I visited the national police purchasing office, which equips regional bomb squads. They want a tracked bomb disposal robot that one technician drives from cover. It goes up to a suspect bag, looks at it, and carries it off or fires a disruptor at it. They would take 60 a year.

It has to pass along a bus aisle, so 440 mm is the overall width. The chassis may be 1 m long, so that it turns on stair landings, with 60 mm of ground clearance. Two people lift it out of a van: 68 kg with its battery. It must climb stairs of 40 degrees and do 7 km/h on the road.

The arm must hold 8 kg 1 m ahead of the tracks, reach 1.5 m high, and grasp things 200 mm wide. A load must not drop when power or radio fails.

The vans charge 24 V lead-acid batteries. One charge must last a two-hour call-out: a tenth driving, a fifth arm work, the rest watching. The crew changes the battery without tools.

It must work with what they own:
- a control station with 900 MHz data and 2.4 GHz video, or a cable where radio is banned
- recoilless disruptors with 25 mm barrels, up to 3 kg, whose firing leads have MIL-DTL-26482 plugs, shell 8, 4 pins
- sensors that mount on M5 nuts for 6 mm slots

The technician needs to see ahead, behind, the grip, the disruptor's aim, and an overview. Expect rain, mud and 40 °C.

The maker is a machining and sheet metal firm. It can pay for only a handful of simple moulds, and two fitters do all the assembly. Build cost should stay under 25,000 euros.

# The design

**From the claw back to the shoulder**

The arm decides most of this machine, so I start at the claw. With the shoulder 318 mm above the ground, links of 400 and 660 mm, and fingertips 305 mm past the wrist, it reaches 318 + 400 + 660 + 305 = 1,683 mm high. Stretched level, the load hangs 1,343 mm ahead of the shoulder, which is 1,186 mm ahead of the tracks.

The load alone gives the shoulder 8 × 9.81 × 1.343 = 105 N m. I estimate another 60 N m from the arm's own weight, so 165 in all. The elbow needs 8 × 9.81 × 0.943 = 74, or about 100 with forearm and claw. The wrist needs about 27.

Linear actuators would be cheap, but the elbow has to swing 270 degrees to fold and to reach up. Strain wave gears would be lighter and free of play, but one for each joint would eat too much of the 25,000 euros. I take bought planetary gearmotors and bought bronze worm wheels, in housings that this firm can mill itself. With a worm efficiency of 0.42:

- shoulder: 11 N m × 40 × 0.42 = 185 N m
- elbow: 8.5 × 31 × 0.42 = 110 N m
- wrist: 2.4 × 30 × 0.42 = 30 N m

Turret and elbow share one gearbox. The shoulder can't use it: its peak is 230 N m and that wheel is rated at 200. So it gets 40 teeth on 63 mm centres, rated 260, in a larger housing. The price of worms is backlash: 0.2 mm at the shoulder wheel's 50 mm radius is 5 mm at the claw. Gravity keeps it to one side while a load hangs. A greased worm doesn't lock for certain, so the shoulder and elbow motors have spring-applied brakes.

Those two motors are 134 mm long each and lie back to back inside the upper arm, with 5 mm between them. That fixes the link at about 400 mm. Its tube is 50 mm outside and 43 inside, so 165 N m stresses it to 30 MPa, or about 40 beside the 15 mm holes for the motors' plugs, against some 105 MPa where 6061 yields beside a weld; fatigue is still to be worked out. The forearm is 36 × 2 mm, and at its root's screw holes sees about 70 MPa. There I screw and bond it, and weld only the wrist end, where the moment is small. The forearm runs beside the upper arm, so the arm can fold flat.

Under the turret, a plain pair of ball bearings would stand 41.5 mm apart. The arm's 170 N m would load each with 4.1 kN, and their play would grow 33 times by the claw. A crossed roller ring, 55 × 120 × 15 mm, carries the arm instead.

In the claw, a lead screw of 8 × 1.5 mm moves a bronze crosshead that swings both fingers, and it locks itself. At 1,500 N the pads press with at least 750 × 16.5 / 107 = 116 N each. With a friction of 0.5 that holds 116 N, against the load's 78. The fingertips open to 250 mm. The claw rolls endlessly, so its grip motor is fed through a slip ring.

**Two motors in a 236 mm hull**

Two 90 mm tracks and 6 mm gaps leave a hull 248 mm wide, 236 inside. On 40 degree stairs with 180 mm risers the edges lie 280 mm apart, so a 610 mm wheelbase always rests on two of them. At the 67.8 kg that I expect, each track pulls 67.8 × 9.81 × sin 40 / 2 = 214 N, or 25.4 N m at the cord's 119 mm radius.

I would like each motor on its own axle, but each is 160 mm long and stands 38 mm in from the hull's side. In line they need 396 mm. So they lie across the hull one ahead of the other, 62 and 138 mm from the rear axle. Chains of 28 and 44 links drive the axles one to one. At 175 rpm that gives 2.18 m/s, or 7.8 km/h.

Friction drive would need a hard-stretched track. I mould 100 teeth inside it and 38 grooves in each end tyre, so drive and braking are positive. Acetal lugs on cross straps keep it on its wheels.

Motors and mast sit at the rear to balance the arm. Behind them, a folding bar on a gas spring guards against falling backward on stairs. Set out, its rollers hang 14 mm above the ground, 327 mm behind the rear axle, and touch after 2.4 degrees of pitch.

**Made sixty times a year**

No casting tool pays at this number. The hull is laser-cut 5052 sheet: a 4 mm belly bent three times, welded between flat 6 mm sides. Gearbox housings are milled from 6061 billets, covers turned, worms and shafts turned from 42CrMo4. The road wheels are turned down to an 8 mm web between hub and rim: with holes alone the pair would weigh 1.0 kg more, and the robot 68.8. Only the track, two tyres and the guide lug get moulds; the lug is needed 3,840 times a year.

**Power, wires and sight**

Two 12 V, 8 Ah blocks stand in a carrier with a handle, under a hatch with knurled nuts. The call-out averages 0.1 × 160 + 0.2 × 90 + 0.7 × 37 = 60 W. I reckon with 140 Wh usable, so 2.3 hours.

The arm's loom lies as a flat spiral on the hull's floor and rises through the turret's hollow shaft. It crosses shoulder and elbow in loops, so it bends there and isn't twisted. Stops 3 degrees past each end of the turret's 260 degree swing keep it from being wound up.

Cameras look ahead, behind, at the claw and along the disruptor; a zoom camera on a folding mast gives the overview. The disruptor clamps outboard of the forearm and below it, clear of wrist and cables. Slotted rails along the deck take the crew's sensors.

**Assembly and service**

Gearboxes, axles, forearm and claw are built and tested on the bench, which suits two fitters; their hours for 60 a year are still to be summed. The turret's gearbox goes into the hull before the track motors, then the arm from the turret outward. Two plug pairs part the forearm's wiring from the rest. A cover in the belly opens the way to the turret's cable. Each track slides on together with its three wheels while the front axle is slack.

**Against the brief**

- Width: 440 mm over the tracks as drawn, with arm and mast camera pointing ahead; hull or tracks must shrink by their tolerances.
- Chassis length: met with the rear bar folded, 899 mm; missed with it set out for stairs, 1,097 mm. A small winch on the deck must pull it up from cover on landings; its cord goes slack when the bar yields.
- Clearance: met, 67.5 mm against 60 under the belly cover, again with the bar folded; missed with it set out, 14 mm, until the winch lifts it.
- Mass: missed, with the changes that are still open. I estimate 67.2 kg plus 0.6 of wire, so 67.8 as drawn. The lead-acid pack is part of that. The open changes add 2 kg by my guess, so hull and gearbox housings must lose 67.8 + 2 − 68 = 1.8 kg. Those 2 kg include a front handle, which two lifters need; the model has only the rear one.
- Stairs: to be tested, and only for the length of a flight at a time. 25.4 N m is above the motors' rated 24 and under their 60 peak. Even 24 N m is much for a 72 mm motor for long, so its heating over a flight has to be worked out, then tested. So has the first step: the front axles stand at 137 mm, under a 180 mm riser's edge, and the nose must rise if the cleats can't climb it.
- Speed: met, 7.8 km/h against 7.
- 8 kg at 1 m ahead: met by the shoulder, 185 N m against 165. Elbow and wrist have only about a tenth to spare, and the changes below make the claw heavier, so both torques must be worked out again, with larger motors if they fall short, and tested, like the grip. At full stretch I estimate the mass centre only 27 mm behind the front axle, so level ground only. The controller therefore ends the claw's reach 1 m ahead of the tracks, which gains at least 8 × 186 / 75.8 = 20 mm, and sooner on a slope. Each kilogram added to the claw takes back about 1 × 1,000 / 75.8 = 13 mm, so the balance is to be tested with the new claw.
- The same load stretched sideways would tip the robot: about 14 kg m outside the tyres' edge against 11 inside. The controller keeps the claw within 850 mm of the centre line.
- Height: met, 1,683 mm against 1,500. Grasp: missed. The fingertips open to 250 mm, but on a thing 200 mm wide the pads lean out by 45 degrees and only their tips touch. At a friction of 0.5 it slips out, since 45 degrees asks for 1. The grip's 1,500 N is more than a 22 mm motor usually holds for long; to be tested. Second links must keep the pads parallel, and a larger motor press each with 156 N, twice what 8 kg needs. It won't go into the spindle's 23 mm bore, so spindle, bearings and barrel must grow with it.
- Load held without power or radio: not shown at shoulder and elbow until their brakes are rated for 165 / 40 = 4.1 and 100 / 31 = 3.2 N m at the gearmotors' shafts, and tested with the radio cut. The grip relies on its screw; to be tested. Missed at wrist, claw roll and turret, which have no brakes and may give way. Those three motors need brakes like the shoulder's, with a longer can behind the claw and a larger plug for the forearm, whose 19 contacts are all taken.
- 24 V and battery change without tools: met. Two hours: 2.3 by calculation, to be tested.
- Firing plugs, slots and the five views: met, by 8-4 sockets, 6 mm slots and five cameras. Disruptors: the clamp fits 25 mm; its hold on 3 kg in a shot is to be tested. Radio and cable: the bands fit; the station's protocol and pins must be asked of the buyer.
- Rain and mud: gaskets, seals and sealant throughout; to be tested.
- 40 °C: to be tested. The shoulder's motor bridge is the hottest spot; a pad and a plate lead its heat to the hull's floor.
- Cost: not costed; parts and hours must be summed against 25,000 euros. Worm gearboxes, the laser-cut hull and the few moulds serve it.

**Open points**

The model that follows doesn't have these changes yet, and all of them are needed before release. To be worked out are:

- the rear bar's winch: its place on the deck, its drive and its wiring
- the parallel grip: its second links, the larger motor, and spindle, bearings and barrel to suit
- the brakes of wrist, claw roll and turret: the longer can, the forearm's larger plug, and their outputs on the control board
- the lighter hull and gearbox housings: where they can spare 1.8 kg
- the front handle: its place on the hull, clear of the arm and the front camera
- the width: the tolerances by which hull or tracks must shrink

design.py (build123d, millimetres) builds the pieces and their assembly, and ends with product, the parts list, where each made piece names the folder of its shop programs. Its other words: bodies: what moves as one, the first standing still; joins: how the copies of a body hold; joints: a tree, each at 0 in the pose drawn; stops: copies that meet at the end of a range; loops: pins that close a linkage; couples: gears, screws, belts and cables; rolls: how it runs on the floor; order: each copy with the way it comes from, and how far; show: about six seconds of the product at work; along: threaded on before the wire is fixed; yearly: how many are made in a year; spec: the ratings, loads, sizes and flows of such a product; drives: what moves each axis; tools: tool points with their payload; harnesses: wires and cables with their ends, holds and runs, cut to length. Part 1 of 6:

FILE: design.py
"""Tracked bomb disposal robot. The front is -x, the robot's left is -y."""
import math
from types import SimpleNamespace as Sizes

from build123d import *

PITCH = {2: 0.4, 2.5: 0.45, 3: 0.5, 4: 0.7, 5: 0.8, 6: 1, 8: 1.25, 12: 1.75}  # ISO 261, coarse
CLEAR = {2: 2.4, 2.5: 2.9, 3: 3.4, 4: 4.5, 5: 5.5, 6: 6.6}  # ISO 273, medium
CAP_HEAD = {2: (3.8, 1.5), 2.5: (4.5, 2), 3: (5.5, 2.5), 4: (7, 3), 5: (8.5, 4), 6: (10, 5)}  # ISO 4762: head, key
BUTTON_HEAD = {3: (5.7, 2), 4: (7.6, 2.5), 5: (9.5, 3), 6: (10.5, 4)}  # ISO 7380: head, key
BEARINGS = {"6002": (15, 32, 9), "6004": (20, 42, 12), "6800": (10, 19, 5), "6806": (30, 42, 7), "6810": (50, 65, 7),
            "6901": (12, 24, 6), "7000": (10, 26, 8), "7003": (17, 35, 10)}  # ISO 15: bore, outside, width
CIRCLIPS = {8: (7.6, 0.8), 15: (14.3, 1), 20: (19, 1.2), 30: (28.6, 1.5)}  # DIN 471: groove, thickness
CIRCLIP_RINGS = {8: (1.5, 3.2, 2.4, 1.8), 15: (2.2, 3.6, 3.4, 3.3), 20: (2.6, 4, 4, 3.6), 30: (3.5, 5, 4, 4.2)}  # width, a lug's height and width, gap
LEAD_IN = 0.5  # chamfer at bores and shaft ends
EDGE_BREAK = 0.5  # chamfer at the edges of large pieces that a hand meets
SLIP = 0.05  # a pilot is so much under its bore
K5 = 0.01  # one ring of each bearing is pressed, with so much interference
SLIDE = 0.01  # the other ring slides, with so much play
TIGHT = 0.02  # a hole is so much under the dowel that is pressed into it
SPIGOT_PLAY = 0.1  # a spigot or hexagon is so much under its socket
TANG_PLAY = 0.15  # a worm's slot is so much wider than its motor's tang
SOCKET_CUT = 0.5  # bored out of the wall in each flange of the upper arm
SHIM = 0.5  # made up at assembly, in steps of 0.05, so that a pair of bearings has no end float
RAW_PLAY = 0.4  # between a machined face and a tube that is left as sold
GASKET = Sizes(t=3, gap=2, stop=10)  # closed-cell EPDM foam; rings stop the covers at a third of squeeze
GROMMET = Sizes(hole=8, bore=4, flange=12, barb=10, lip=1.8)
PLUG_GROMMET = Sizes(hole=14, bore=11, flange=18, barb=16, lip=1.8)  # seals round a motor's plug
MOTOR_GROMMET = Sizes(hole=15, bore=12, flange=19, barb=17, lip=1.8)  # the same at shoulder and elbow
PUSH_PULL_SOCKET = (9, 10)  # size 1: across, deep
M8_SOCKET = (8, 7)  # IEC 61076-2-104: across, deep
KEY = Sizes(w=6, length=16, deep=3.5, top=12.8)  # DIN 6885 on a 20 shaft

# Running gear. Along an axle, z counts outward from the hull's side.
WIDTH = 440
AXLE_X = 305
TRACK = Sizes(w=90, belt=8, cleats=48, cleat_h=14, cleat_root=22, cleat_top=14)
TEETH = Sizes(track=100, tyre=38, h=5, root=10, tip=6.4, w=48, play=0.5)  # of one pitch at the cord: the end tyres drive and brake the track by them
GUIDE = Sizes(pairs=16, y=33, root=18, top=14, foot=5, h=20, sleeve=12, hole=11.5, squeeze=0.5, hollow=(10.6, 17), round=0.8, thread=6, screw=16, head=13.6)  # lugs that keep the track on its tyres, with 2 of play a side
GUIDE_STRAP = Sizes(l=84, w=15, t=3)  # both lugs' sleeves are screwed hard against it, so that neither can fold: 130 N on a lug stresses it to 105 MPa
CORD = Sizes(w=86, t=1.2, hole=14, pin_d=3)  # the ply that carries the track's tension and the lugs
WHEEL = Sizes(d=230, rim=206, well=197, w=44, web=(54, 60), spokes=10, spoke_w=12, window=(68, 94), window_r=6, bolts=5, pcd=112)
ROAD_WHEEL = Sizes(x=-55, d=140, rim=120, hub=46, well=110, web=(47, 55), holes=5, hole_d=25, pcd=76, bearings=(36, 57))
ROAD_AXLE = Sizes(flange=48, flange_t=10, pcd=37, pilot=16, root=26)
AXLE_Z = WHEEL.d / 2 + TRACK.belt + TRACK.cleat_h
ROAD_Z = AXLE_Z - (WHEEL.d - ROAD_WHEEL.d) / 2 + TEETH.h  # it rolls on the teeth
HUB = Sizes(d=34, z=(44, 68), flange=128, flange_t=8, hexagon=17)
WHEEL_NUT = Sizes(d=28, h=12, thread=12)
R_CLIP = Sizes(wire=2.5, length=45, hole=3, beyond=5.5)  # DIN 11024
AXLE = Sizes(d=20, bearings=(-6, 22), collar=25, rear_end=-37, front_end=-11, seal=(25, 42, 7), relief=9)
AXLE_HOUSING = Sizes(d=52, end=42, flange=92, flange_t=10, pcd=74, waist=36, nut_plate=65, nut_t=8, tension=3, key_hole=8)
JACK = Sizes(out=6.5, w=20, t=10, block=53, screw=25)  # it pushes a front axle's housing ahead
CHAIN = Sizes(pitch=9.525, roller=6.35, inside=5.72, inner=8.53, outer=10.73, pin=3.28, pin_l=13.5, plate=8.26, z=-18, links={-1: 28, 1: 44})  # ISO 606 06B-1
SPROCKET = Sizes(teeth=15, od=49.3, t=5.3, hub=34, length=18, screw_z=-9)
TRACK_MOTOR = Sizes(d=72, gear=58, can=72, brake=30, pilot=45, pcd=60, shaft=25, lead_z=-92, signal_z=-145)
MOTOR_MOUNT = Sizes(w=60, h=84, plate=8, deep=32, leg=10, screws=40, tray_screws=20, tray_z=11, tension=2)

# Hull
HULL = Sizes(half_l=385, half_w=124, side=6, belly=4, bend=6, bottom=70, nose=40, low=170, step=-145, top=207, rim=10, rim_w=19, front_deck=8, deck=4)
INSIDE = HULL.half_w - HULL.side
FLOOR = HULL.bottom + HULL.belly
DECK_Z = HULL.top + HULL.rim + GASKET.gap + HULL.deck
TRACK_Z = (WIDTH - TRACK.w) / 2 - HULL.half_w
DECK_SCREWS = [(x, y) for x in (-136, -8, 120, 248, 376) for y in (-115, 115)] + [(-136, 0), (376, 0)]
RAIL = Sizes(w=20, x=(-185, 235), slot=6, lip=1.8, room=11, deep=6.1, bore=4.2)  # 20-series slotted profile
STRAP = Sizes(x=(-120, 120), w=20, t=2.5, low=198)
BATTERY = Sizes(l=151, w=65, h=94, x=-47, y=-14, post_x=58, post_y=22, post=(10, 4))  # 12 V 8 Ah block
PACK_FUSE = Sizes(x=(26, 72), w=38, h=18)
CARRIER = Sizes(t=1.5, h=148, bend=1.5, grip=10, grip_z=142, grip_thread=(4, 10))
WELL = Sizes(t=2, h=15, bend=2, play=2.5)
HATCH = Sizes(l=157, w=143, lap=17, t=3, stud=(5, 15))
HATCH_STUDS = [(BATTERY.x + x * (HATCH.l / 2 + 9), BATTERY.y + y * 45) for x in (-1, 1) for y in (-1, 1)]
TRAY = Sizes(x=(135, 280), half_w=103, t=3, ties=(150, 265), lanes=(-75, 12))
TRACK_DRIVER = Sizes(l=80, w=56, h=22, at=(207, -25))
RADIO = Sizes(l=70, w=30, h=16, at=((207, 37), (207, 73)))
EAR = 5  # from a module's case to its screws
CONTROL_BOARD = Sizes(l=90, w=200, x=82, holes=[(x, y) for x in (-40, 40) for y in (-95, 0, 95)])
POWER_BOARD = Sizes(l=76, w=150, x=326, holes=[(x, y) for x in (-33, 33) for y in (-70, 0, 70)])
BOARD = Sizes(t=1.6, hole=3.2, standoff=12, standoff_d=4.2)
HEAT_SINK = Sizes(l=60, w=48, t=5, r=3, at=(-15, -68), pad=3.5)  # with its soft pad it takes the arm bridges' heat to the floor; its place counts from the control board's middle
TIE_MOUNTS = Sizes(h=4.5, floor=[(-10, -100), (-115, -100), (-235, -100), (-25, 95), (0, 72), (-100, 72)], wall=(-190, -300), wall_z=93)
SPEAKER = Sizes(x=4, z=180, hole=38, flange=56, pcd=48)
REAR_PLATE = 4
REAR_COVER = Sizes(half_w=68, z=(158, 202), r=3, screws=[(y, z) for y in (-62, 62) for z in (164, 196)], parts={"Stop button": (-40, 180), "Tether socket": (40, 180)})  # y, z
CROSS_PLATE = Sizes(half_w=120, z=(114, 151), r=3, screws=[(y, 127) for y in (-101, 101)], parts={"Arming key": (45, 133), "Tool socket": (75, 133)})
REAR_PANEL = {"Power switch": (92, 180), "Charge socket": (-92, 180)}
VENT = Sizes(wall=(-92, 95), hatch=(BATTERY.x + 45, BATTERY.y - 45))  # air comes in low, and the charging battery's gas leaves at the highest place
PANEL_THREAD, SMALL_THREAD = 16, 12  # M16 x 1 and M12 x 1
FRONT_CAMERA = Sizes(z=142, thread=20, deep=25, microphone_y=-55)
MAST_SOCKET = (312, -12)
VIDEO_ANTENNA = Sizes(x=55, foot=18, neck=352, d=34, top=630, bulkhead=(105, 80))
DATA_ANTENNA = Sizes(at=(312, 85), d=14, top=615)
HANDLE = Sizes(x=347, foot=28, reach=18, rise=55, d=20, length=140, t=8, screws=14, thread=(6, 14))  # a gloved hand has 40 or more all round the bar
ANTI_TIP = Sizes(x=425, z=112, length=220, swing=110, lug=19, t=5, w=20, pivot=8, pivot_l=30, lock=6, lock_l=37, lock_r=17, sector=25, stop_r=31, stop_d=10, stop_thread=(4, 8.5),
                 axle=12, journal=8, span=110, roller=46, roller_w=18, screws=(10, 31), play=0.2)
GAS_SPRING = Sizes(anchor=(-22, 53), reach=200, rod=8, d=18, stroke=100, extended=246, eye=16, eye_t=8, ear=9)  # anchor and reach count from the bar's pivot
STERN_POST = Sizes(w=40, t=15, sunk=6.5)  # it takes the anti-tip bar's moment to floor and rim

# Arm
TURRET_X = -255
SHOULDER_AHEAD, SHOULDER_Z = 30, 318  # the gearbox slews between the tracks, and swings over the turret's cable
UPPER_ARM, FOREARM = 400, 660
FOREARM_DIP, CLAW_DIP = 17, 25  # below level
FOREARM_RISE, FOREARM_Y, CLAW_RISE = 38, 52, 44  # the tubes pass beside their joints, so that the arm folds flat
TURRET = Sizes(r=88, flat=70, t=12, edge=1.5, boss=16, pad=74, sunk=8, clip=(56, 32), lamps=(-38, 64))
TURRET_STOP = Sizes(swing=130, over=3, r=84, pin=(8, 16), lug=(79, 87), w=8, h=8)  # two lugs under the plate meet a pin in the front deck, so many degrees past each end of the swing
SLEW = Sizes(bore=55, d=120, h=15, race=85, roller=4.2, bolts=8, inner=65, outer=105, turn=-11.25, head=(9.5, 5.4))  # crossed roller ring
TURRET_COVER = Sizes(d=158, pcd=144, boss=126, rim=2)
GLAND = Sizes(d=16, deep=7.1, free=8, bundle=9, way=12, cap=52, cap_t=3, pcd=43)  # the cap squeezes a rubber ring round the arm's cable
CABLE_GUIDE = Sizes(bore=11.4, sleeve=12, play=0.2, h=24, roof=4, bend=28, groove=10.4, start=55, eye_at=160, end=260, eye=9.6, eye_half=6, drop=17.5, offset=9, wall=2.5, pocket=40)
BELLY_COVER = Sizes(hole=108, pcd=120, d=132, t=2.5, screws=8)  # through it the turret's cable is threaded and laid
YOKE = Sizes(r=40, foot=(-37, 19), drive_t=12, idle_t=10, edge=1, screws=(-30, -10, 10), bush=68, flange=18, flange_t=8, flange_screws=11, clip=(-2, -76), clip_lean=20, clip_spacer=(8, 15))
LAMP = Sizes(d=26, length=34, h=16, foot=12, foot_t=4, screws=(23, 34))

# Worm gearboxes: z is the output's axis
LARGE = Sizes(name="Joint", box="Joint", way=1, module=2.5, teeth=31, centres=52, face=24, recess=(48, 5), hexagon=(30, -4, 8),
              nut=(25, 1.5, 38, 7), nut_slot=5, bore=14, floor=-15, out_z=17, tail="6004", out="6810", seal=(50, 58, 4), cord=2,
              r=53, mouth=53, half=23, room=88, boss=64, back=-30, front=30, end=32, round=5, corner=35, screw=4, screw_r=48, screw_step=67.5, peg=(48.8, -123),
              pilot=24, bolt=6, pcd=37, dowel=5, thrust="7003", thread=18, journal=30, neck=20.1, stub=16, tang=(6, 10),
              tube=50, wall=3, tube_wall=3 + SOCKET_CUT, seam=30, bevel=2.5, flange_t=12, flange_screw=5, flange_screws=(26, 18),
              motor=(42, 48, 62), motor_cap=(32, 24), socket=PUSH_PULL_SOCKET, motor_pilot=20, motor_pcd=26, motor_screw=3, motor_shaft=(12, 16), sensor=(44, 9), sensor_screw=3, sensor_r=26)
# The shoulder's torque needs a wheel whose housing stands out behind the upper arm
HEAVY = Sizes(**{**vars(LARGE), **dict(box="Shoulder", teeth=40, centres=63, r=64, mouth=64, room=109, screw_r=59, peg=None, thread=22, journal=41, neck=19.6)})
SMALL = Sizes(name="Wrist", box="Wrist", way=-1, module=1.6, teeth=30, centres=33, face=16, recess=(32, 3), hexagon=(19, -3, 4.5),
              nut=(15, 1, 25, 5), nut_slot=4, bore=8, floor=-11, out_z=10.5, tail="6901", out="6806", seal=(30, 37, 4), cord=1.5,
              r=36, mouth=40, half=17, room=57, boss=46, back=-21, front=22, end=23.5, round=4, corner=22, screw=3, screw_r=32, screw_step=64, peg=None,
              pilot=13, bolt=4, pcd=21, dowel=3, thrust="7000", thread=12, journal=20, neck=13.9, stub=9.5, tang=(3, 7),
              tube=36, wall=2, tube_wall=2, seam=24, bevel=1, flange_t=10, flange_screw=4, flange_screws=(20, 13),
              motor=(28, 36, 48), motor_cap=(22, 24), socket=M8_SOCKET, motor_pilot=13, motor_pcd=18, motor_screw=2.5, motor_shaft=(6, 14), sensor=(30, 7), sensor_screw=2.5, sensor_r=18.5)
PILOT_H, PLUG_FLANGE, PLUG_PILOT, SOCKET_IN = 3, 3, 2, 9
for g in (LARGE, HEAVY, SMALL):
    g.wheel_d = g.module * g.teeth
    g.wheel_out = g.wheel_d + 2.8 * g.module
    g.worm_d = 2 * g.centres - g.wheel_d
    g.worm_tip, g.worm_root = round(g.worm_d + 2 * g.module, 1), g.neck + 0.1
    g.lead = math.pi * g.module
    g.backlash = 0.08 * g.module
    g.flange_half = g.flange_screws[0] + g.round
    g.spigot_d = g.tube - 2 * g.wall - SPIGOT_PLAY
    g.tube_z = g.mouth + PLUG_FLANGE  # along the worm
    g.motor_z = g.tube_z + PLUG_PILOT
    g.socket_z = g.motor_z + sum(g.motor[1:]) + g.motor_cap[1] - SOCKET_IN
    g.shim_z = g.journal + BEARINGS[g.thrust][2]
    g.worm_end = g.motor_z - g.motor_shaft[1] + g.tang[1] - 1
    g.hub_z = g.recess[1] - g.face / 2  # where the nut clamps the wheel
    g.collar = BEARINGS[g.out][0] + 3  # it centres the wheel
    g.tail_end = g.back - g.sensor[1] - 1

FOREARM_ROOT = Sizes(r=30, t=12, block=(27, 62), high=38, spigot=40, screws=(10, 30), hook_screws=(36, 53))
CABLE_ARM = Sizes(t=10, foot=5, head=7, screws=18, clip=(51, 47), bundle=7)
HOOK = Sizes(t=6, camera=(-62, 76), spacer=(8, 18), outline=[(62, 28, 4), (62, 48, 4), (0, 52, 30), (-42, 88, 12), (-98, 80, 50), (-244, -20, 8), (-232, -38, 8), (-92, 48, 50), (-40, 50, 30), (5, 28, 30)])
# The clamp takes recoilless disruptors only. Their line of fire and of back blast passes outboard of and under wrist, elbow, cameras and cables
TOOL_CLAMP = Sizes(x=335, t=30, r=23, bore=SMALL.tube + RAW_PLAY / 2, tool=25, tool_at=(78, -52), laser=12, lasers=((26, -52), (46, -52)), socket_at=(2, -52), web=10, lug=14, jaw=12, slit=2)
BAYONET = Sizes(d=12, bore=9.2, deep=9, h=14, stud=(2, 1.2))  # MIL-DTL-26482, shell 8: only the firing leads have this coupling
CLAW_ROOT = Sizes(r=19, t=10, bore=49.1, heel=26, ring=(60, 88), lug=14, lug_w=20, slit=2, screws=(67, 81))
WRIST_STOP = Sizes(swing=180, over=3, bore=46, h=5, notch=7)  # a land on the wrist's cover, which the claw root meets so many degrees past each end of its swing
STALK = Sizes(t=4, camera=(52, 116), dip=18)
CAMERA = Sizes(w=30, length=46, screws=20)

# Claw
BARREL = Sizes(d=49, z=(32, 134), bore=43, waist=38, bearings=(94, 121), seal=(35, 42, 4), grommet=50)
CAN = Sizes(d=44, bore=40, end=-84, floor=3)
ROLL_PLATE = Sizes(z=(24, 40), screws=(28, 36), bore=16, peg_r=11)
ROLL_MOTOR = Sizes(motor=(36, 46, 44), motor_pilot=20, motor_pcd=28, motor_screw=3, motor_shaft=(12, 28), hexagon=(10, 20))
SPINDLE = Sizes(flange=48, z=(135, 143), back=62, bore=23, floor=66, stub=15, stub_end=33, pcd=40, wire_r=9.5)
SLIP_RING = Sizes(d=32, rotor=22, z=(41, 58))
GRIP_MOTOR = Sizes(d=22, length=62, pilot=10, pcd=17, screw=8, pitch=1.5, screw_l=50)
PALM = Sizes(base=8, slot=14.4, cheek=6, pivot_y=30, pivot_z=176, pin=6, pin_l=26, play=0.03, ear=9, nose=20)
FINGER = Sizes(t=14, length=129, pad=44, pad_t=3, pad_w=12, ribs=(2, 6), hollow=(3, 48, 16), lever=19, knuckle=9, neck=5, swing=59, drawn=10)
CROSSHEAD = Sizes(w=31, length=18, floor=6.2)

# Mast
MAST = Sizes(x=278, y=-68, outer=38, outer_wall=2.7, outer_z=(240, 452), inner=32, inner_wall=2, inner_z=(250, 514), stroke=120, guide=5.2, fold=90,
             hinge=(-28, 320), block=44, block_h=28, cheek=10, play=0.05, lever=63, stop_d=12, stop_thread=(5, 12), stops=((-25, 250), (-58, 323)), feet=(-53, -3), collar=54, collar_z=434, collar_h=28,
             pin=(22.1, 290), pin_l=72)
REAR_CAMERA = Sizes(d=46, length=76, x=68, screws=(50, 70), arm=8)
# Camera head
PAN = Sizes(heading=-15, w=60, h=76, wall=3, corner=14, lid=14, screws=50, spigot=20, grommet=(17, 17), module=0.8, teeth=(33, 17), face=5, backlash=0.06, gear_z=-12, posts=21, plate_z=-22, plate_t=2,
            neck=20, top=57, flange=34, flange_t=5, pcd=28, bore=6, motor=(16, 38), motor_screws=11, ring=12.5, ring_screws=19)
PAN_CENTRES = PAN.module * sum(PAN.teeth) / 2
# Tilt drive: x points ahead, y down, z outboard, where the camera sees the claw past the arm
TILT = Sizes(z=90, ahead=60, dip=5, x=(-86, 24), y=(-21, 33), deep=34, wall=3, thick=7, lid=6, grommet=-66, trunnion=30, flange=(8.5, 14.5), pcd=21,
             range=(-45, 90), stop=(19, 225), pin=(4, 14))
TILT_SCREWS = [(x, y) for x in (TILT.x[0] + TILT.thick / 2, TILT.x[1] - TILT.thick / 2) for y in (TILT.y[0] + 6, TILT.y[1] - 6)]
TILT_MOTOR_SCREWS = [(x, y) for x in (-25, 8) for y in (-9, 9)]  # worm gear motor 46 x 32
ZOOM = Sizes(w=60, wall=3, r=4, x=(-65, 70), cap=3, spigot=9, screw_in=5, axis=4.5, window=38, glass=3, lamp=10, lamps=18, block=(-35, 55), screws=(-10, 40), hood=1.5, peak=22)


# ---------------------------------------------------------------- features

TOP, BOTTOM = (Align.CENTER, Align.CENTER, Align.MAX), (Align.CENTER, Align.CENTER, Align.MIN)


def polar(r, angle):
    return r * math.cos(math.radians(angle)), r * math.sin(math.radians(angle))


def frame(origin, z, x=None):
    return Plane(origin=origin, x_dir=x, z_dir=z).location


def circle_of(pcd, count, z=0, start=0):
    return [Pos(*polar(pcd / 2, start + 360 * k / count), z) for k in range(count)]


def radial(d, z, angles=(0, 90, 180, 270)):
    """Places on a cylinder about z, each looking outward."""
    return [frame((*polar(d / 2, a), z), (*polar(1, a), 0), (0, 0, 1)) for a in angles]


def spots(points, z=0):
    return [Pos(x, y, z) for x, y in points]


def flipped(places):
    return [place * Rot(180, 0, 0) for place in places]


def outline(points, plane=Plane.XY):
    """A polygon; a third number rounds that corner."""
    with BuildSketch(plane) as sketch:
        area = sum(p[0] * q[1] - q[0] * p[1] for p, q in zip(points, points[1:] + points[:1]))
        Polygon(*[p[:2] for p in (points if area > 0 else points[::-1])], align=None)
        for p in points:
            if len(p) == 3 and p[2]:
                fillet(sketch.vertices().sort_by_distance((p[0], p[1], 0))[0], p[2])
    return sketch.sketch


def panel(x, y, r=0, plane=Plane.XY):
    """A rectangle between two x and two y."""
    return outline([(x[0], y[0], r), (x[1], y[0], r), (x[1], y[1], r), (x[0], y[1], r)], plane)


def square(w, r, z=0):
    return panel((-w / 2, w / 2), (-w / 2, w / 2), r, Plane.XY.offset(z))


def section(points):
    """Half the section of a turned piece, as (diameter, z); a third number chamfers that corner."""
    corners, out = [Vector(p[0] / 2, p[1]) for p in points], []
    for k, (p, here) in enumerate(zip(points, corners)):
        near = (corners[k - 1], corners[(k + 1) % len(corners)])
        out += [here + (q - here).normalized() * p[2] for q in near] if len(p) == 3 else [here]
    return outline([(v.X, v.Y) for v in out], Plane.XZ)


def ring(bore, outside, z0, z1, edge=0):
    edges = (edge,) if edge else ()
    return section([(bore, z0), (outside, z0, *edges), (outside, z1, *edges), (bore, z1)])


def press_seat(size):
    return BEARINGS[size][1] - K5, BEARINGS[size][2]


def slide_seat(size):
    return BEARINGS[size][1] + SLIDE, BEARINGS[size][2]


def groove(d, z, way, over=0):
    """Section points of a circlip's groove, rising in z; the clip bears at z and lies to the side `way`."""
    root, t = CIRCLIPS[d]
    z0, z1 = sorted((z, z + way * (t + 0.1)))
    return [(d + over, z0), (root, z0), (root, z1), (d + over, z1)]


def folded(points, t, bend, plane):
    """The section of a bent sheet whose outside runs anticlockwise through the points."""
    corners = [Vector(*p) for p in points]
    normals = [(b - a).normalized().rotate(Axis.Z, 90) for a, b in zip(corners, corners[1:])]
    inner = [p + (a + b) * (t / (1 + a.dot(b))) for p, a, b in zip(corners, normals[:1] + normals, normals + normals[-1:])]
    rounded = lambda line, r: [(p.X, p.Y, r if 0 < k < len(line) - 1 else 0) for k, p in enumerate(line)]
    return outline(rounded(corners, bend + t) + rounded(inner, bend)[::-1], plane)


def drill(places, d, depth, lead_in=0):
    """Holes that go down from each place."""
    with Locations(*places):
        Cylinder(d / 2, depth, align=TOP, mode=Mode.SUBTRACT)
        if lead_in:
            Cone(d / 2, d / 2 + lead_in, lead_in, align=TOP, mode=Mode.SUBTRACT)


def blind(places, d, depth, core):
    """Blind holes that are finished to depth, with the drilled core and its point below."""
    drill(places, d, depth)
    with Locations(*[place * Pos(0, 0, -depth - d / 2) for place in places]):
        Cylinder(core / 2, d / 2, align=BOTTOM, mode=Mode.SUBTRACT)
        Cone(0, core / 2, core / 2 * math.tan(math.radians(20)), align=TOP, mode=Mode.SUBTRACT)


def tap(places, d, depth):
    blind(places, d, depth, d - PITCH[d])


def counterbore(places, d, depth, sunk):
    drill(places, CLEAR[d], depth)
    drill(places, CAP_HEAD[d][0] + 0.5, sunk)


def gear_outline(module, teeth, pitch_d, backlash, z=0, turn=0):
    """Involute teeth of 20 degrees; the first is centred on x."""
    r, pressure = pitch_d / 2, math.radians(20)
    base, root, tip = r * math.cos(pressure), r - 1.25 * module, r + module
    involute = lambda a: math.tan(a) - a
    half = lambda q: math.degrees(math.pi / 2 / teeth - backlash / pitch_d + involute(pressure) - involute(math.acos(min(base / q, 1))))
    flank = (max(base, root), r, tip)
    with BuildSketch(Plane.XY.offset(z)) as sketch:
        with BuildLine():
            for k in range(teeth):
                a = turn + 360 * k / teeth
                for side in (-1, 1):
                    ThreePointArc(*[polar(q, a + side * half(q)) for q in flank])
                    if base > root:
                        Line(polar(root, a + side * half(root)), polar(base, a + side * half(base)))
                ThreePointArc(polar(tip, a - half(tip)), polar(tip, a), polar(tip, a + half(tip)))
                Line(polar(root, a + half(root)), polar(root, a + 360 / teeth - half(root)))
        make_face()
    return sketch.sketch


def hexagon(flats, z=0):
    return outline([polar(flats / math.sqrt(3), 60 * k) for k in range(6)], Plane.XY.offset(z))


def nearest(shapes, *points):
    return [shapes.sort_by_distance(Vector(*p))[0] for p in points]


# ---------------------------------------------------------------- hull

def chain_centres(side):
    return (CHAIN.links[side] - SPROCKET.teeth) / 2 * CHAIN.pitch


def mount_screws(z):
    return spots([(x * MOTOR_MOUNT.screws / 2, y * (MOTOR_MOUNT.h - MOTOR_MOUNT.leg) / 2) for x in (-1, 1) for y in (-1, 1)], z)


def board_posts(z):
    return spots([(board.x + x, y) for board in (CONTROL_BOARD, POWER_BOARD) for x, y in board.holes], z)


def on_rear(y, z):
    return frame((HULL.half_l, y, z), (1, 0, 0), (0, 1, 0))


def on_nose(y):
    return frame((-HULL.half_l, y, FRONT_CAMERA.z), (-1, 0, 0), (0, 1, 0))


def module_screws(module, at, z):
    return spots([(at[0] + way * (module.l / 2 + EAR), at[1] + way * (module.w / 2 - 4)) for way in (-1, 1)], z)


TAIL_SCREWS = [(0, ANTI_TIP.z + z) for z in ANTI_TIP.screws]
BELLY_LINE = [(-HULL.half_l, HULL.low), (-HULL.half_l, HULL.bottom + HULL.nose), (HULL.nose - HULL.half_l, HULL.bottom), (HULL.half_l, HULL.bottom), (HULL.half_l, HULL.top)]


def hull_side(side):
    t, housing = HULL.side, AXLE_HOUSING
    with BuildPart() as plate:
        extrude(outline([BELLY_LINE[0], *[(*p, HULL.bend + HULL.belly) for p in BELLY_LINE[1:4]], BELLY_LINE[4], (HULL.step, HULL.top), (HULL.step, HULL.low)]), t)
        drill([Pos(AXLE_X, AXLE_Z, t)], housing.d + 0.4, t)
        drill([Pos(AXLE_X, AXLE_Z) * p for p in circle_of(housing.pcd, 4, t, 45)], 6, t)
        drill([Pos(ROAD_WHEEL.x, ROAD_Z, t)], ROAD_AXLE.pilot + 0.4, t)
        drill([Pos(ROAD_WHEEL.x, ROAD_Z) * p for p in circle_of(ROAD_AXLE.pcd, 4, t, 45)], 5, t)
        with BuildSketch():  # slots that tension the track and the chain
            with Locations((-AXLE_X, AXLE_Z)):
                SlotCenterToCenter(2 * housing.tension, housing.d + 0.4)
                with Locations(*circle_of(housing.pcd, 4, 0, 45)):
                    SlotCenterToCenter(2 * housing.tension, CLEAR[6])
            with Locations(*[Pos(AXLE_X - chain_centres(side), AXLE_Z) * p for p in mount_screws(0)]):
                SlotCenterToCenter(2 * MOTOR_MOUNT.tension, CLEAR[5])
        extrude(amount=t, mode=Mode.SUBTRACT)
        drill(spots([(x, STRAP.low) for x in STRAP.x], t), 5, t)
        if side < 0:
            drill([Pos(SPEAKER.x, SPEAKER.z, t)], SPEAKER.hole, t)
            drill([Pos(SPEAKER.x, SPEAKER.z) * p for p in circle_of(SPEAKER.pcd, 3, t, 30)], 3, t)
    return plate.part


def make_left_side():
    return hull_side(-1)


def make_right_side():
    return hull_side(1)


def belly_screws(z):
    return flipped(circle_of(BELLY_COVER.pcd, BELLY_COVER.screws, z, 180 / BELLY_COVER.screws))


def make_belly_cover():
    c, boss = BELLY_COVER, BELLY_COVER.hole - RAW_PLAY
    with BuildPart() as cover:  # its boss lies flush with the floor, on which the cable glides
        revolve(section([(0, -c.t), (c.d, -c.t, 1), (c.d, 0), (boss, 0), (boss, HULL.belly, LEAD_IN), (0, HULL.belly)]))
        drill(belly_screws(-c.t), CLEAR[3], c.t, lead_in=1.7)  # ISO 10642 heads
    return cover.part


def make_belly():
    with BuildPart() as belly:
        extrude(folded(BELLY_LINE, HULL.belly, HULL.bend, Plane.XZ), INSIDE, both=True)
        drill(board_posts(FLOOR), BOARD.standoff_d, HULL.belly)
        drill([Pos(TURRET_X, 0, FLOOR)], BELLY_COVER.hole, HULL.belly)
        drill([Pos(TURRET_X, 0) * place for place in belly_screws(HULL.bottom)], 3, HULL.belly)
        drill([on_rear(*at) for at in REAR_PANEL.values()], PANEL_THREAD, HULL.belly)
        drill([on_rear(*VENT.wall)], SMALL_THREAD, HULL.belly)
        for plate in (REAR_COVER, CROSS_PLATE):
            drill([on_rear(*at) for at in plate.parts.values()], PANEL_THREAD + 1, HULL.belly)
            drill([on_rear(*at) for at in plate.screws], 4, HULL.belly)
        drill([on_rear(*at) for at in TAIL_SCREWS], CLEAR[6], HULL.belly)
        drill([on_nose(0)], FRONT_CAMERA.thread, HULL.belly)
        drill([on_nose(FRONT_CAMERA.microphone_y)], SMALL_THREAD, HULL.belly)
    return belly.part


def rear_plate(sizes):
    with BuildPart() as plate:
        extrude(panel((-sizes.half_w, sizes.half_w), sizes.z, sizes.r), REAR_PLATE)
        drill(spots(sizes.screws, REAR_PLATE), CLEAR[4], REAR_PLATE)
        drill(spots(sizes.parts.values(), REAR_PLATE), PANEL_THREAD, REAR_PLATE)
    return plate.part


def make_rear_cover():
    return rear_plate(REAR_COVER)


def make_cross_plate():
    with BuildPart() as plate:
        add(rear_plate(CROSS_PLATE))
        drill(spots(TAIL_SCREWS, REAR_PLATE), CLEAR[6], REAR_PLATE)
    return plate.part


def make_stern_post():
    p = STERN_POST
    with BuildPart() as post:
        extrude(panel((-p.w / 2, p.w / 2), (FLOOR + HULL.bend, HULL.top)), p.t)
        counterbore(spots(TAIL_SCREWS, p.t), 6, p.t, p.sunk)
    return post.part


def cover_screws(g, z):
    return spots([polar(g.screw_r, k * g.screw_step) for k in range(-2, 3)], z)


def turret_screws(z):
    return circle_of(TURRET_COVER.pcd, SLEW.bolts, z, 22.5)


TURRET_SKEW = Rot(0, 0, -77)  # the turret's motor lies along the hull's right side


def make_front_deck():
    with BuildPart() as deck:
        extrude(panel((-HULL.half_l - TURRET_X, HULL.step - TURRET_X), (-HULL.half_w, HULL.half_w)), HULL.front_deck)
        drill([Pos(0, 0, HULL.front_deck)], TURRET_COVER.boss + 0.3, HULL.front_deck)
        drill([TURRET_SKEW * p for p in turret_screws(HULL.front_deck)], CLEAR[6], HULL.front_deck)
        drill([Pos(TURRET_STOP.r, 0, HULL.front_deck)], TURRET_STOP.pin[0] - TIGHT, HULL.front_deck)
    return deck.part


def make_bulkhead():
    with BuildPart() as bulkhead:
        extrude(panel((-INSIDE, INSIDE), (0, HULL.top - HULL.low)), HULL.side)
    return bulkhead.part


def deck_outline(inset=0, r=3):
    return panel((HULL.step + inset, HULL.half_l - inset), (inset - HULL.half_w, HULL.half_w - inset), r)


def make_deck_rim():
    with BuildPart() as rim:  # its threads are blind, so that no screw passes the gasket
        extrude(deck_outline(), HULL.rim)
        extrude(deck_outline(HULL.rim_w, 8), HULL.rim, mode=Mode.SUBTRACT)
        tap(spots(DECK_SCREWS, HULL.rim), 4, 6)
    return rim.part


def foam_gasket(outside, opening, screws):
    with BuildPart() as gasket:
        extrude(outside, GASKET.t)
        extrude(opening, GASKET.t, mode=Mode.SUBTRACT)
        drill(spots(screws, GASKET.t), GASKET.stop, GASKET.t)
    return gasket.part


def make_deck_gasket():
    return foam_gasket(deck_outline(), deck_outline(HULL.rim_w, 8), DECK_SCREWS)


def make_gasket_stop():
    with BuildPart() as stop:
        revolve(ring(CLEAR[5], GASKET.stop, 0, GASKET.gap))
    return stop.part


def hatch_outline(lap, r):
    return panel((BATTERY.x - HATCH.l / 2 - lap, BATTERY.x + HATCH.l / 2 + lap), (BATTERY.y - HATCH.w / 2 - lap, BATTERY.y + HATCH.w / 2 + lap), r)


CHEEK_Y = MAST.block / 2 + MAST.play
MAST_FEET = [(MAST.x + x, MAST.y + side * (CHEEK_Y + MAST.cheek / 2)) for x in MAST.feet for side in (-1, 1)]
HANDLE_FEET = [(HANDLE.x + x * HANDLE.screws / 2, side * (HANDLE.length + HANDLE.t) / 2) for x in (-1, 1) for side in (-1, 1)]


def make_deck():
    t = HULL.deck
    with BuildPart() as deck:
        extrude(deck_outline(), t)
        extrude(hatch_outline(0, 3), t, mode=Mode.SUBTRACT)
        chamfer(deck.edges().filter_by(Plane.XY), EDGE_BREAK)
        drill(spots(DECK_SCREWS, t), CLEAR[4], t, lead_in=2.25)  # ISO 10642 heads
        drill(spots(HATCH_STUDS, t), HATCH.stud[0], t)
        drill(spots(MAST_FEET, t), CLEAR[5], t)
        drill(spots(HANDLE_FEET, t), CLEAR[4], t)
        drill(spots([MAST_SOCKET], t), PANEL_THREAD, t)
        drill(spots([VIDEO_ANTENNA.bulkhead, DATA_ANTENNA.at], t), SMALL_THREAD, t)
    return deck.part


def make_hatch():
    with BuildPart() as hatch:
        extrude(hatch_outline(HATCH.lap, 10), HATCH.t)
        drill(spots(HATCH_STUDS, HATCH.t), CLEAR[5], HATCH.t)
        drill(spots([VENT.hatch], HATCH.t), SMALL_THREAD, HATCH.t)
    return hatch.part


def make_hatch_gasket():
    return foam_gasket(hatch_outline(HATCH.lap, 10), hatch_outline(0, 3), [*HATCH_STUDS, DECK_SCREWS[-2]])  # it leaves the deck's front screw free


def rail_profile():
    h, mouth, room = RAIL.w / 2, RAIL.slot / 2, RAIL.room / 2
    half = [(h, h - 1), (h, mouth), (h - RAIL.lip, mouth), (h - RAIL.lip, room), (h - RAIL.deep + room - 2.5, room), (h - RAIL.deep, 2.5)]
    face = [(x, -y) for x, y in half] + half[::-1]
    return [(x * c - y * s, x * s + y * c) for c, s in ((1, 0), (0, 1), (-1, 0), (0, -1)) for x, y in face]


def make_rail():
    with BuildPart() as rail:
        extrude(outline(rail_profile()), RAIL.x[1] - RAIL.x[0])
        Hole(RAIL.bore / 2)
    return rail.part


def make_rail_strap():
    rise = DECK_Z + RAIL.w / 2 - STRAP.low
    with BuildPart() as strap:
        extrude(panel((-STRAP.w / 2, STRAP.w / 2), (-STRAP.w / 2, rise + RAIL.w / 2), 6), STRAP.t)
        drill(spots([(0, 0), (0, rise)], STRAP.t), CLEAR[5], STRAP.t)
    return strap.part


CARRIER_HALF = BATTERY.w + CARRIER.bend + CARRIER.t
WELL_HALF = (BATTERY.l / 2 + WELL.bend + WELL.t, CARRIER_HALF + 0.3 + WELL.t)
WELL_FLANGE = [half - 2 * (WELL.t + WELL.bend) for half in WELL_HALF]


def channel(half, high, t, bend, plane):
    return folded([(-half, high), (-half, 0), (half, 0), (half, high)], t, bend, plane)


def make_battery_well():
    with BuildPart() as well:
        extrude(channel(WELL_HALF[0], WELL.h, WELL.t, WELL.bend, Plane.XZ), WELL_FLANGE[1], both=True)
        extrude(channel(WELL_HALF[1], WELL.h, WELL.t, WELL.bend, Plane.YZ), WELL_FLANGE[0], both=True)
    return well.part


def make_battery_carrier():
    with BuildPart() as carrier:
        extrude(channel(CARRIER_HALF, CARRIER.h, CARRIER.t, CARRIER.bend, Plane.YZ), BATTERY.l / 2, both=True)
        drill([frame((0, CARRIER_HALF, CARRIER.grip_z), (0, 1, 0))], CLEAR[4], 2 * CARRIER_HALF)
    return carrier.part


def make_carrier_handle():
    return spacer(CARRIER.grip, 2 * (CARRIER_HALF - CARRIER.t), *CARRIER.grip_thread)


TRAY_SCREWS = [(AXLE_X - chain_centres(side) + x * MOTOR_MOUNT.tray_screws / 2, side * (INSIDE - MOTOR_MOUNT.deep + MOTOR_MOUNT.tray_z)) for side in (-1, 1) for x in (-1, 1)]


def make_electronics_tray():
    with BuildPart() as tray:
        extrude(panel(TRAY.x, (-TRAY.half_w, TRAY.half_w), 6), TRAY.t)
        with BuildSketch():
            with Locations(*TRAY_SCREWS):
                SlotCenterToCenter(2 * MOTOR_MOUNT.tension, CLEAR[4])
            with Locations(*[(x, y + side * 4.5) for x in TRAY.ties for y in TRAY.lanes for side in (-1, 1)]):  # bridges for cable ties
                SlotOverall(8, 3.5)
        extrude(amount=TRAY.t, mode=Mode.SUBTRACT)
        for module, at in ((TRACK_DRIVER, TRACK_DRIVER.at), *[(RADIO, at) for at in RADIO.at]):
            drill(module_screws(module, at, TRAY.t), 3, TRAY.t)
    return tray.part


def bare_board(board):
    with BuildPart() as card:
        Box(board.l, board.w, BOARD.t, align=BOTTOM)
        drill(spots(board.holes, BOARD.t), BOARD.hole, BOARD.t)
    return card.part


def make_control_board():
    return bare_board(CONTROL_BOARD)


def make_power_board():
    return bare_board(POWER_BOARD)


def make_heat_sink():
    with BuildPart() as plate:
        with BuildSketch():
            RectangleRounded(HEAT_SINK.l, HEAT_SINK.w, HEAT_SINK.r)
        extrude(amount=HEAT_SINK.t)
    return plate.part


def edge_holes(xs, y, t):
    """Places in the lower edge of a plate."""
    return [frame((x, y, t / 2), (0, -1, 0)) for x in xs]


def make_handle_lug():
    h, r = HANDLE, HANDLE.d / 2 + 2
    with BuildPart() as lug:
        extrude(outline([(-h.foot / 2, 0), (h.foot / 2, 0), (h.reach + r, h.rise - r, 8), (h.reach + r, h.rise + r, 10), (h.reach - r, h.rise + r, 10), (-h.foot / 2, 18, 10)]), h.t)
        drill([Pos(h.reach, h.rise, h.t)], CLEAR[6], h.t)
        tap(edge_holes((-h.screws / 2, h.screws / 2), 0, h.t), 4, 10)
    return lug.part


def spacer(d, length, thread, depth):
    with BuildPart() as bar:
        revolve(ring(0, d, 0, length, LEAD_IN))
        tap([Pos(0, 0, length), Rot(180, 0, 0)], thread, depth)
    return bar.part


def make_handle_bar():
    return spacer(HANDLE.d, HANDLE.length, *HANDLE.thread)


# ---------------------------------------------------------------- anti-tip bar

# Set out, the bar trails just above the ground and touches after 2.4 degrees of pitch. Its gas spring lets it fold slowly as the robot enters a flight,
# with 120 to 210 N on the rollers, and its damping meets a backward fall with up to 600 N.
STRUT_Y = ANTI_TIP.lug / 2 + ANTI_TIP.play
FORK_W, FORK_FLOOR = GAS_SPRING.eye_t + 0.5, GAS_SPRING.anchor[1] - GAS_SPRING.eye / 2 - 6


def make_tail_bracket():
    a, g, back = ANTI_TIP, GAS_SPRING, HULL.half_l + REAR_PLATE - ANTI_TIP.x
    reach, stop, (x, y) = a.stop_r + a.stop_d / 2, a.stop_d / 2, g.anchor
    swung = lambda u, v: tuple(Vector(u, v).rotate(Axis.Z, -a.swing))[:2]
    with BuildPart() as bracket:
        with BuildSketch() as side:  # a sector between two horns, which stop the bar, under a fork for the gas spring
            add(outline([(back, 2), (-10, -24), (20, -24), swung(stop + 6, reach), swung(stop, reach), swung(stop, 0), (-stop, 0), (-stop, reach), (x + g.ear, y + g.ear, g.ear), (back, y + g.ear)]))
            with BuildLine():
                CenterArc((0, 0), a.sector, 75 - a.swing, a.swing + 30)
                Polyline(polar(a.sector, 105), (-stop, -stop), polar(a.sector, 75 - a.swing))
            make_face()
            fillet(nearest(side.vertices(), (-stop, a.sector), swung(stop, a.sector)), 3.5)
        extrude(amount=a.lug / 2, both=True)
        extrude(panel((back, 0), (FORK_FLOOR, y + g.ear)), FORK_W / 2, both=True, mode=Mode.SUBTRACT)
        drill([Pos(0, 0, a.lug / 2)], a.pivot + 0.1, a.lug)
        drill([Pos(x, y, a.lug / 2)], a.pivot - TIGHT, a.lug)
        drill([Pos(0, a.lock_r, a.lug / 2)], a.lock + 0.1, a.lug)  # the pin only keeps the bar stowed
        tap([frame((back, z, 0), (-1, 0, 0)) for z in a.screws], 6, 15)
    return bracket.part


def make_tail_strut():
    a = ANTI_TIP
    with BuildPart() as strut:
        with BuildSketch():
            with Locations((0, a.length / 2)):
                SlotCenterToCenter(a.length, a.w, rotation=90)
        extrude(amount=a.t)
        for y, d in ((0, a.pivot - TIGHT), (a.lock_r, a.lock + 0.1), (a.stop_r, CLEAR[4]), (GAS_SPRING.reach, a.pivot - TIGHT), (a.length, a.axle)):
            drill([Pos(0, y, a.t)], d, a.t)
    return strut.part


def make_tail_stop():
    return spacer(ANTI_TIP.stop_d, 2 * STRUT_Y, *ANTI_TIP.stop_thread)


def make_tail_axle():
    a, seat = ANTI_TIP, STRUT_Y + ANTI_TIP.t + 1
    clip = a.span / 2 + a.roller_w + a.play
    half = [(a.axle + 4, STRUT_Y), (a.axle + 0.03, STRUT_Y), (a.axle + 0.03, seat), (a.axle - 0.4, seat + 1), (a.axle - 0.4, a.span / 2), (a.journal, a.span / 2),
            *groove(a.journal, clip, 1), (a.journal, clip + 3, LEAD_IN), (0, clip + 3)]
    with BuildPart() as axle:
        revolve(section([(p[0], -p[1], *p[2:]) for p in half[::-1]] + half))
    return axle.part


def make_tail_roller():
    with BuildPart() as roller:
        revolve(ring(ANTI_TIP.journal + 0.1, ANTI_TIP.roller, 0, ANTI_TIP.roller_w, 2))
    return roller.part


# ---------------------------------------------------------------- running gear

def round_track(r, count, first=0):
    """Places at radius r, at even steps along the track's cord, with y pointing outward."""
    run, cord = 2 * AXLE_X, (WHEEL.d + TRACK.belt) / 2
    half, places = run + math.pi * cord, []
    for k in range(count):
        lower, s = divmod((k + first) * 2 * half / count, half)
        places.append(Rot(0, 0, 180 * lower) * (Pos(s - AXLE_X, r) if s < run else Pos(AXLE_X, 0) * Rot(0, 0, -math.degrees((s - run) / cord)) * Pos(0, r)))
    return places


def guide_places(ys=(-GUIDE.y, GUIDE.y), out=TRACK.belt):
    """In every third valley between the cleats, each looking outward."""
    return [place * frame((0, 0, y), (0, 1, 0), (1, 0, 0)) for place in round_track(WHEEL.d / 2 + out, GUIDE.pairs) for y in ys]


def tooth(play=0, sunk=0):
    """The corners of a tooth of the track, which points to -y."""
    t = TEETH
    root, tip = t.root / 2 + play + sunk * (t.root - t.tip) / 2 / t.h, t.tip / 2 + play
    return [(-root, sunk), (-tip, -t.h - play), (tip, -t.h - play), (root, sunk)]


def guide_lug(core, taper=0):
    g, high, floor = GUIDE, TRACK.belt - GUIDE.squeeze, GUIDE.hollow[1] - GUIDE.h
    with BuildPart() as lug:  # its sleeve passes through belt and cord
        revolve(section([(g.hollow[0], -g.h), (g.top, -g.h, 0.5), (g.root - 0.2, -g.foot), (g.root, 0), (g.sleeve, 0), (g.sleeve - 0.2, high), (core - taper, high), (core, floor), (g.hollow[0] - 0.4, floor)]))
        fillet([edge for edge in lug.edges().filter_by(GeomType.CIRCLE) if any(math.isclose(2 * edge.radius, d) for d in (g.sleeve, g.hollow[0] - 0.4))], g.round)
    return lug.part


def make_guide_lug():
    return guide_lug(GUIDE.thread)


def make_guide_strap():
    s = GUIDE_STRAP
    with BuildPart() as strap:
        extrude(panel((-s.w / 2, s.w / 2), (-s.l / 2, s.l / 2), 5), s.t)
        drill(spots([(0, -GUIDE.y), (0, GUIDE.y)], s.t), CLEAR[GUIDE.thread], s.t)
    return strap.part


def moulded_track():
    t, outside = TRACK, WHEEL.d + 2 * TRACK.belt
    with BuildPart() as track:
        with BuildSketch():
            SlotCenterToCenter(2 * AXLE_X, outside)
            with Locations(*round_track(outside / 2, t.cleats, 0.5)):
                Polygon((-t.cleat_root / 2, -1), (t.cleat_root / 2, -1), (t.cleat_top / 2, t.cleat_h), (-t.cleat_top / 2, t.cleat_h), align=None)
            SlotCenterToCenter(2 * AXLE_X, WHEEL.d, mode=Mode.SUBTRACT)
        extrude(amount=t.w / 2, both=True)
        with BuildSketch():
            with Locations(*round_track(WHEEL.d / 2, TEETH.track)):
                Polygon(*tooth(sunk=1), align=None)
        extrude(amount=TEETH.w / 2, both=True)
        add(make_track_cord(), mode=Mode.SUBTRACT)
        for edge in (Rot(), Rot(180, 0, 0)):  # the mould's pins hold the ply here
            drill([place * edge * Pos(0, 0, t.w / 2) for place in round_track((WHEEL.d + t.belt) / 2, t.cleats, 0.5)], CORD.pin_d, (t.w - CORD.w) / 2 + 1)
    return track.part


def make_track():
    with BuildPart() as track:
        add(moulded_track())
        drill(guide_places(), GUIDE.hole, TRACK.belt + 1)
    return track.part


def key_hole(z):  # through it a key reaches the axle housing's screws while the track is on
    drill([Pos(*polar(AXLE_HOUSING.pcd / 2, 180), z)], AXLE_HOUSING.key_hole, HUB.flange_t)


def make_wheel():
    w, z0, z1 = WHEEL, TRACK_Z - WHEEL.w / 2, TRACK_Z + WHEEL.w / 2
    with BuildPart() as wheel:
        revolve(section([(HUB.d, w.web[0], LEAD_IN), (w.well, w.web[0], 2), (w.well, z0, EDGE_BREAK), (w.rim, z0, 1), (w.rim, z1, 1), (w.well, z1, EDGE_BREAK), (w.well, w.web[1], 2), (HUB.d, w.web[1])]))
        with BuildSketch(Plane.XY.offset(w.web[0])) as windows:
            Circle(w.window[1])
            Circle(w.window[0], mode=Mode.SUBTRACT)
            with PolarLocations(sum(w.window) / 2, w.spokes):
                Rectangle(w.window[1] / 2, w.spoke_w, mode=Mode.SUBTRACT)
            fillet(windows.vertices(), w.window_r)
        extrude(amount=w.web[1] - w.web[0], mode=Mode.SUBTRACT)
        drill(circle_of(w.pcd, w.bolts, w.web[1]), CLEAR[6], w.w)
        key_hole(w.web[1])
    return wheel.part


def tyre(wheel):
    with BuildPart() as band:
        revolve(ring(wheel.rim, wheel.d, -WHEEL.w / 2, WHEEL.w / 2, 2))
    return band.part


def make_tyre():
    with BuildPart() as band:
        add(tyre(WHEEL))
        with BuildSketch():
            with Locations(*[Rot(0, 0, 360 * k / TEETH.tyre) * Pos(0, WHEEL.d / 2) for k in range(TEETH.tyre)]):
                Polygon(*tooth(TEETH.play, 1), align=None)
        extrude(amount=WHEEL.w / 2, both=True, mode=Mode.SUBTRACT)
    return band.part


def make_road_tyre():
    return tyre(ROAD_WHEEL)


def make_wheel_hub():
    (z0, z1), face = HUB.z, WHEEL.web[0]
    with BuildPart() as hub:
        revolve(section([(0, z0), (HUB.d, z0, LEAD_IN), (HUB.d, face - HUB.flange_t), (HUB.flange, face - HUB.flange_t, 1), (HUB.flange, face, LEAD_IN), (HUB.d - SLIP, face), (HUB.d - SLIP, z1, 1), (0, z1)]))
        extrude(hexagon(HUB.hexagon, z0), z1 - z0, mode=Mode.SUBTRACT)
        drill(circle_of(WHEEL.pcd, WHEEL.bolts, face), 6, HUB.flange_t)
        key_hole(face)
    return hub.part


def make_wheel_nut():
    with BuildPart() as nut:  # knurled, and kept by an R-clip: the wheel comes off by hand
        revolve(ring(WHEEL_NUT.thread, WHEEL_NUT.d, 0, WHEEL_NUT.h, 1))
    return nut.part


AXLE_COLLAR = AXLE.bearings[1] + BEARINGS["6004"][2]
AXLE_HEX = (HUB.z[0], HUB.z[1] - 0.5)
R_CLIP_Z = HUB.z[1] + WHEEL_NUT.h + R_CLIP.wire

AXLE_THREAD = (AXLE_HEX[1] + 3.5, R_CLIP_Z + R_CLIP.beyond)
KEY_Z = CHAIN.z + SPROCKET.t / 2 - SPROCKET.length / 2


def key_seat(z):
    with BuildSketch(Plane(origin=(AXLE.d / 2 - KEY.deep, 0, z), x_dir=(0, 0, 1), z_dir=(1, 0, 0))) as seat:
        SlotOverall(KEY.length, KEY.w)
    return seat.sketch


def stub_axle(end, keyed):
    a, thread = AXLE, WHEEL_NUT.thread
    with BuildPart() as axle:
        revolve(section([(0, end), (a.d + K5, end, 1), *groove(a.d, a.bearings[0], -1, K5), (a.d + K5, AXLE_COLLAR), (a.collar, AXLE_COLLAR, LEAD_IN), (a.collar, AXLE_HEX[0], LEAD_IN), (a.relief, AXLE_HEX[0]),
                         (a.relief, AXLE_THREAD[0]), (thread, AXLE_THREAD[0]), (thread, AXLE_THREAD[1], 1.2), (0, AXLE_THREAD[1])]))
        extrude(hexagon(HUB.hexagon - SPIGOT_PLAY, AXLE_HEX[0]), AXLE_HEX[1] - AXLE_HEX[0])
        drill(radial(thread, R_CLIP_Z, (90,)), R_CLIP.hole, thread)
        if keyed:
            extrude(key_seat(KEY_Z), KEY.w, mode=Mode.SUBTRACT)
    return axle.part


def make_rear_axle():
    return stub_axle(AXLE.rear_end, True)


def make_front_axle():
    return stub_axle(AXLE.front_end, False)


def make_axle_housing():
    h, (inner, outer), (seat, wide) = AXLE_HOUSING, AXLE.bearings, slide_seat("6004")
    with BuildPart() as housing:
        revolve(section([(seat, inner, LEAD_IN), (h.d, inner, LEAD_IN), (h.d, 0), (h.flange, 0, LEAD_IN), (h.flange, h.flange_t, 1), (h.d, h.flange_t), (h.d, h.end, 1),
                         (seat, h.end, LEAD_IN), (seat, outer), (h.waist, outer), (h.waist, inner + wide), (seat, inner + wide)]))
        drill(circle_of(h.pcd, 4, h.flange_t, 45), CLEAR[6], h.flange_t)
    return housing.part


def make_nut_plate():
    h = AXLE_HOUSING
    with BuildPart() as nut:
        extrude(square(h.nut_plate, 5), h.nut_t)
        drill([Pos(0, 0, h.nut_t)], h.d + 1, h.nut_t)
        drill(circle_of(h.pcd, 4, h.nut_t, 45), 6, h.nut_t)
    return nut.part


def make_tension_block():
    with BuildPart() as block:
        extrude(outline([(-JACK.out, -JACK.w / 2), (JACK.out, -JACK.w / 2, 4), (JACK.out, JACK.w / 2, 4), (-JACK.out, JACK.w / 2)]), JACK.t)
        drill([Pos(0, 0, JACK.t)], 6, JACK.t)
    return block.part


def make_road_wheel():
    w, (seat, wide), z0, z1 = ROAD_WHEEL, press_seat("6002"), TRACK_Z - WHEEL.w / 2, TRACK_Z + WHEEL.w / 2
    with BuildPart() as wheel:
        revolve(section([(seat, z0, 1), (w.hub, z0, EDGE_BREAK), (w.hub, w.web[0], 2), (w.well, w.web[0], 2), (w.well, z0, EDGE_BREAK), (w.rim, z0, 1),
                         (w.rim, z1, 1), (w.well, z1, EDGE_BREAK), (w.well, w.web[1], 2), (w.hub, w.web[1], 2), (w.hub, z1, EDGE_BREAK), (seat, z1, 1), (seat, w.bearings[1]), (seat - 5, w.bearings[1]), (seat - 5, w.bearings[0] + wide), (seat, w.bearings[0] + wide)]))
        drill(circle_of(w.pcd, w.holes, z1), w.hole_d, WHEEL.w)
    return wheel.part


def make_road_axle():
    a, w, (d, _, wide) = ROAD_AXLE, ROAD_WHEEL, BEARINGS["6002"]
    clip = w.bearings[1] + wide
    with BuildPart() as axle:
        revolve(section([(0, 1 - HULL.side), (a.pilot, 1 - HULL.side, 1), (a.pilot, 0), (a.flange, 0, LEAD_IN), (a.flange, a.flange_t, 1), (a.root, a.flange_t), (d + 4, 24), (d + 4, w.bearings[0]), (d - SLIDE, w.bearings[0]),
                         *groove(d, clip, 1, -SLIDE), (d - SLIDE, clip + 5, 1), (0, clip + 5)]))
        drill(circle_of(a.pcd, 4, a.flange_t, 45), CLEAR[5], a.flange_t)
    return axle.part


def make_motor_mount():
    m = MOTOR_MOUNT
    with BuildPart() as mount:
        extrude(panel((-m.w / 2, m.w / 2), (-m.h / 2, m.h / 2), 3), m.deep)
        with Locations((0, 0, m.plate)):  # the chain's way
            Box(m.w, m.h - 2 * m.leg, m.deep, align=BOTTOM, mode=Mode.SUBTRACT)
        drill([Rot(180, 0, 0)], TRACK_MOTOR.pilot, m.plate, LEAD_IN)
        drill(circle_of(TRACK_MOTOR.pcd, 4, m.plate, 45), CLEAR[5], m.plate)
        tap(mount_screws(m.deep), 5, 12)
        drill([frame((x * m.tray_screws / 2, m.h / 2, m.tray_z), (0, 1, 0)) for x in (-1, 1)], 4, m.leg)
    return mount.part


# ---------------------------------------------------------------- worm gearboxes

def worm_frame(g):
    """z runs along the worm toward the motor, x toward the wheel."""
    return frame((-g.centres, 0, 0), (0, g.way, 0), (1, 0, 0))


def sensor_screws(g, z):
    return flipped(circle_of(2 * g.sensor_r, 2, z))


def flange_screws(g, z):
    """Round the worm's axis; they clamp a tube's flange and the motor's plug to the housing."""
    return spots([(x * g.flange_screws[0], y * g.flange_screws[1]) for x in (-1, 1) for y in (-1, 1)], z)


def flange_outline(g):
    return panel((-g.flange_half, g.flange_half), (-g.half, g.half), g.round)
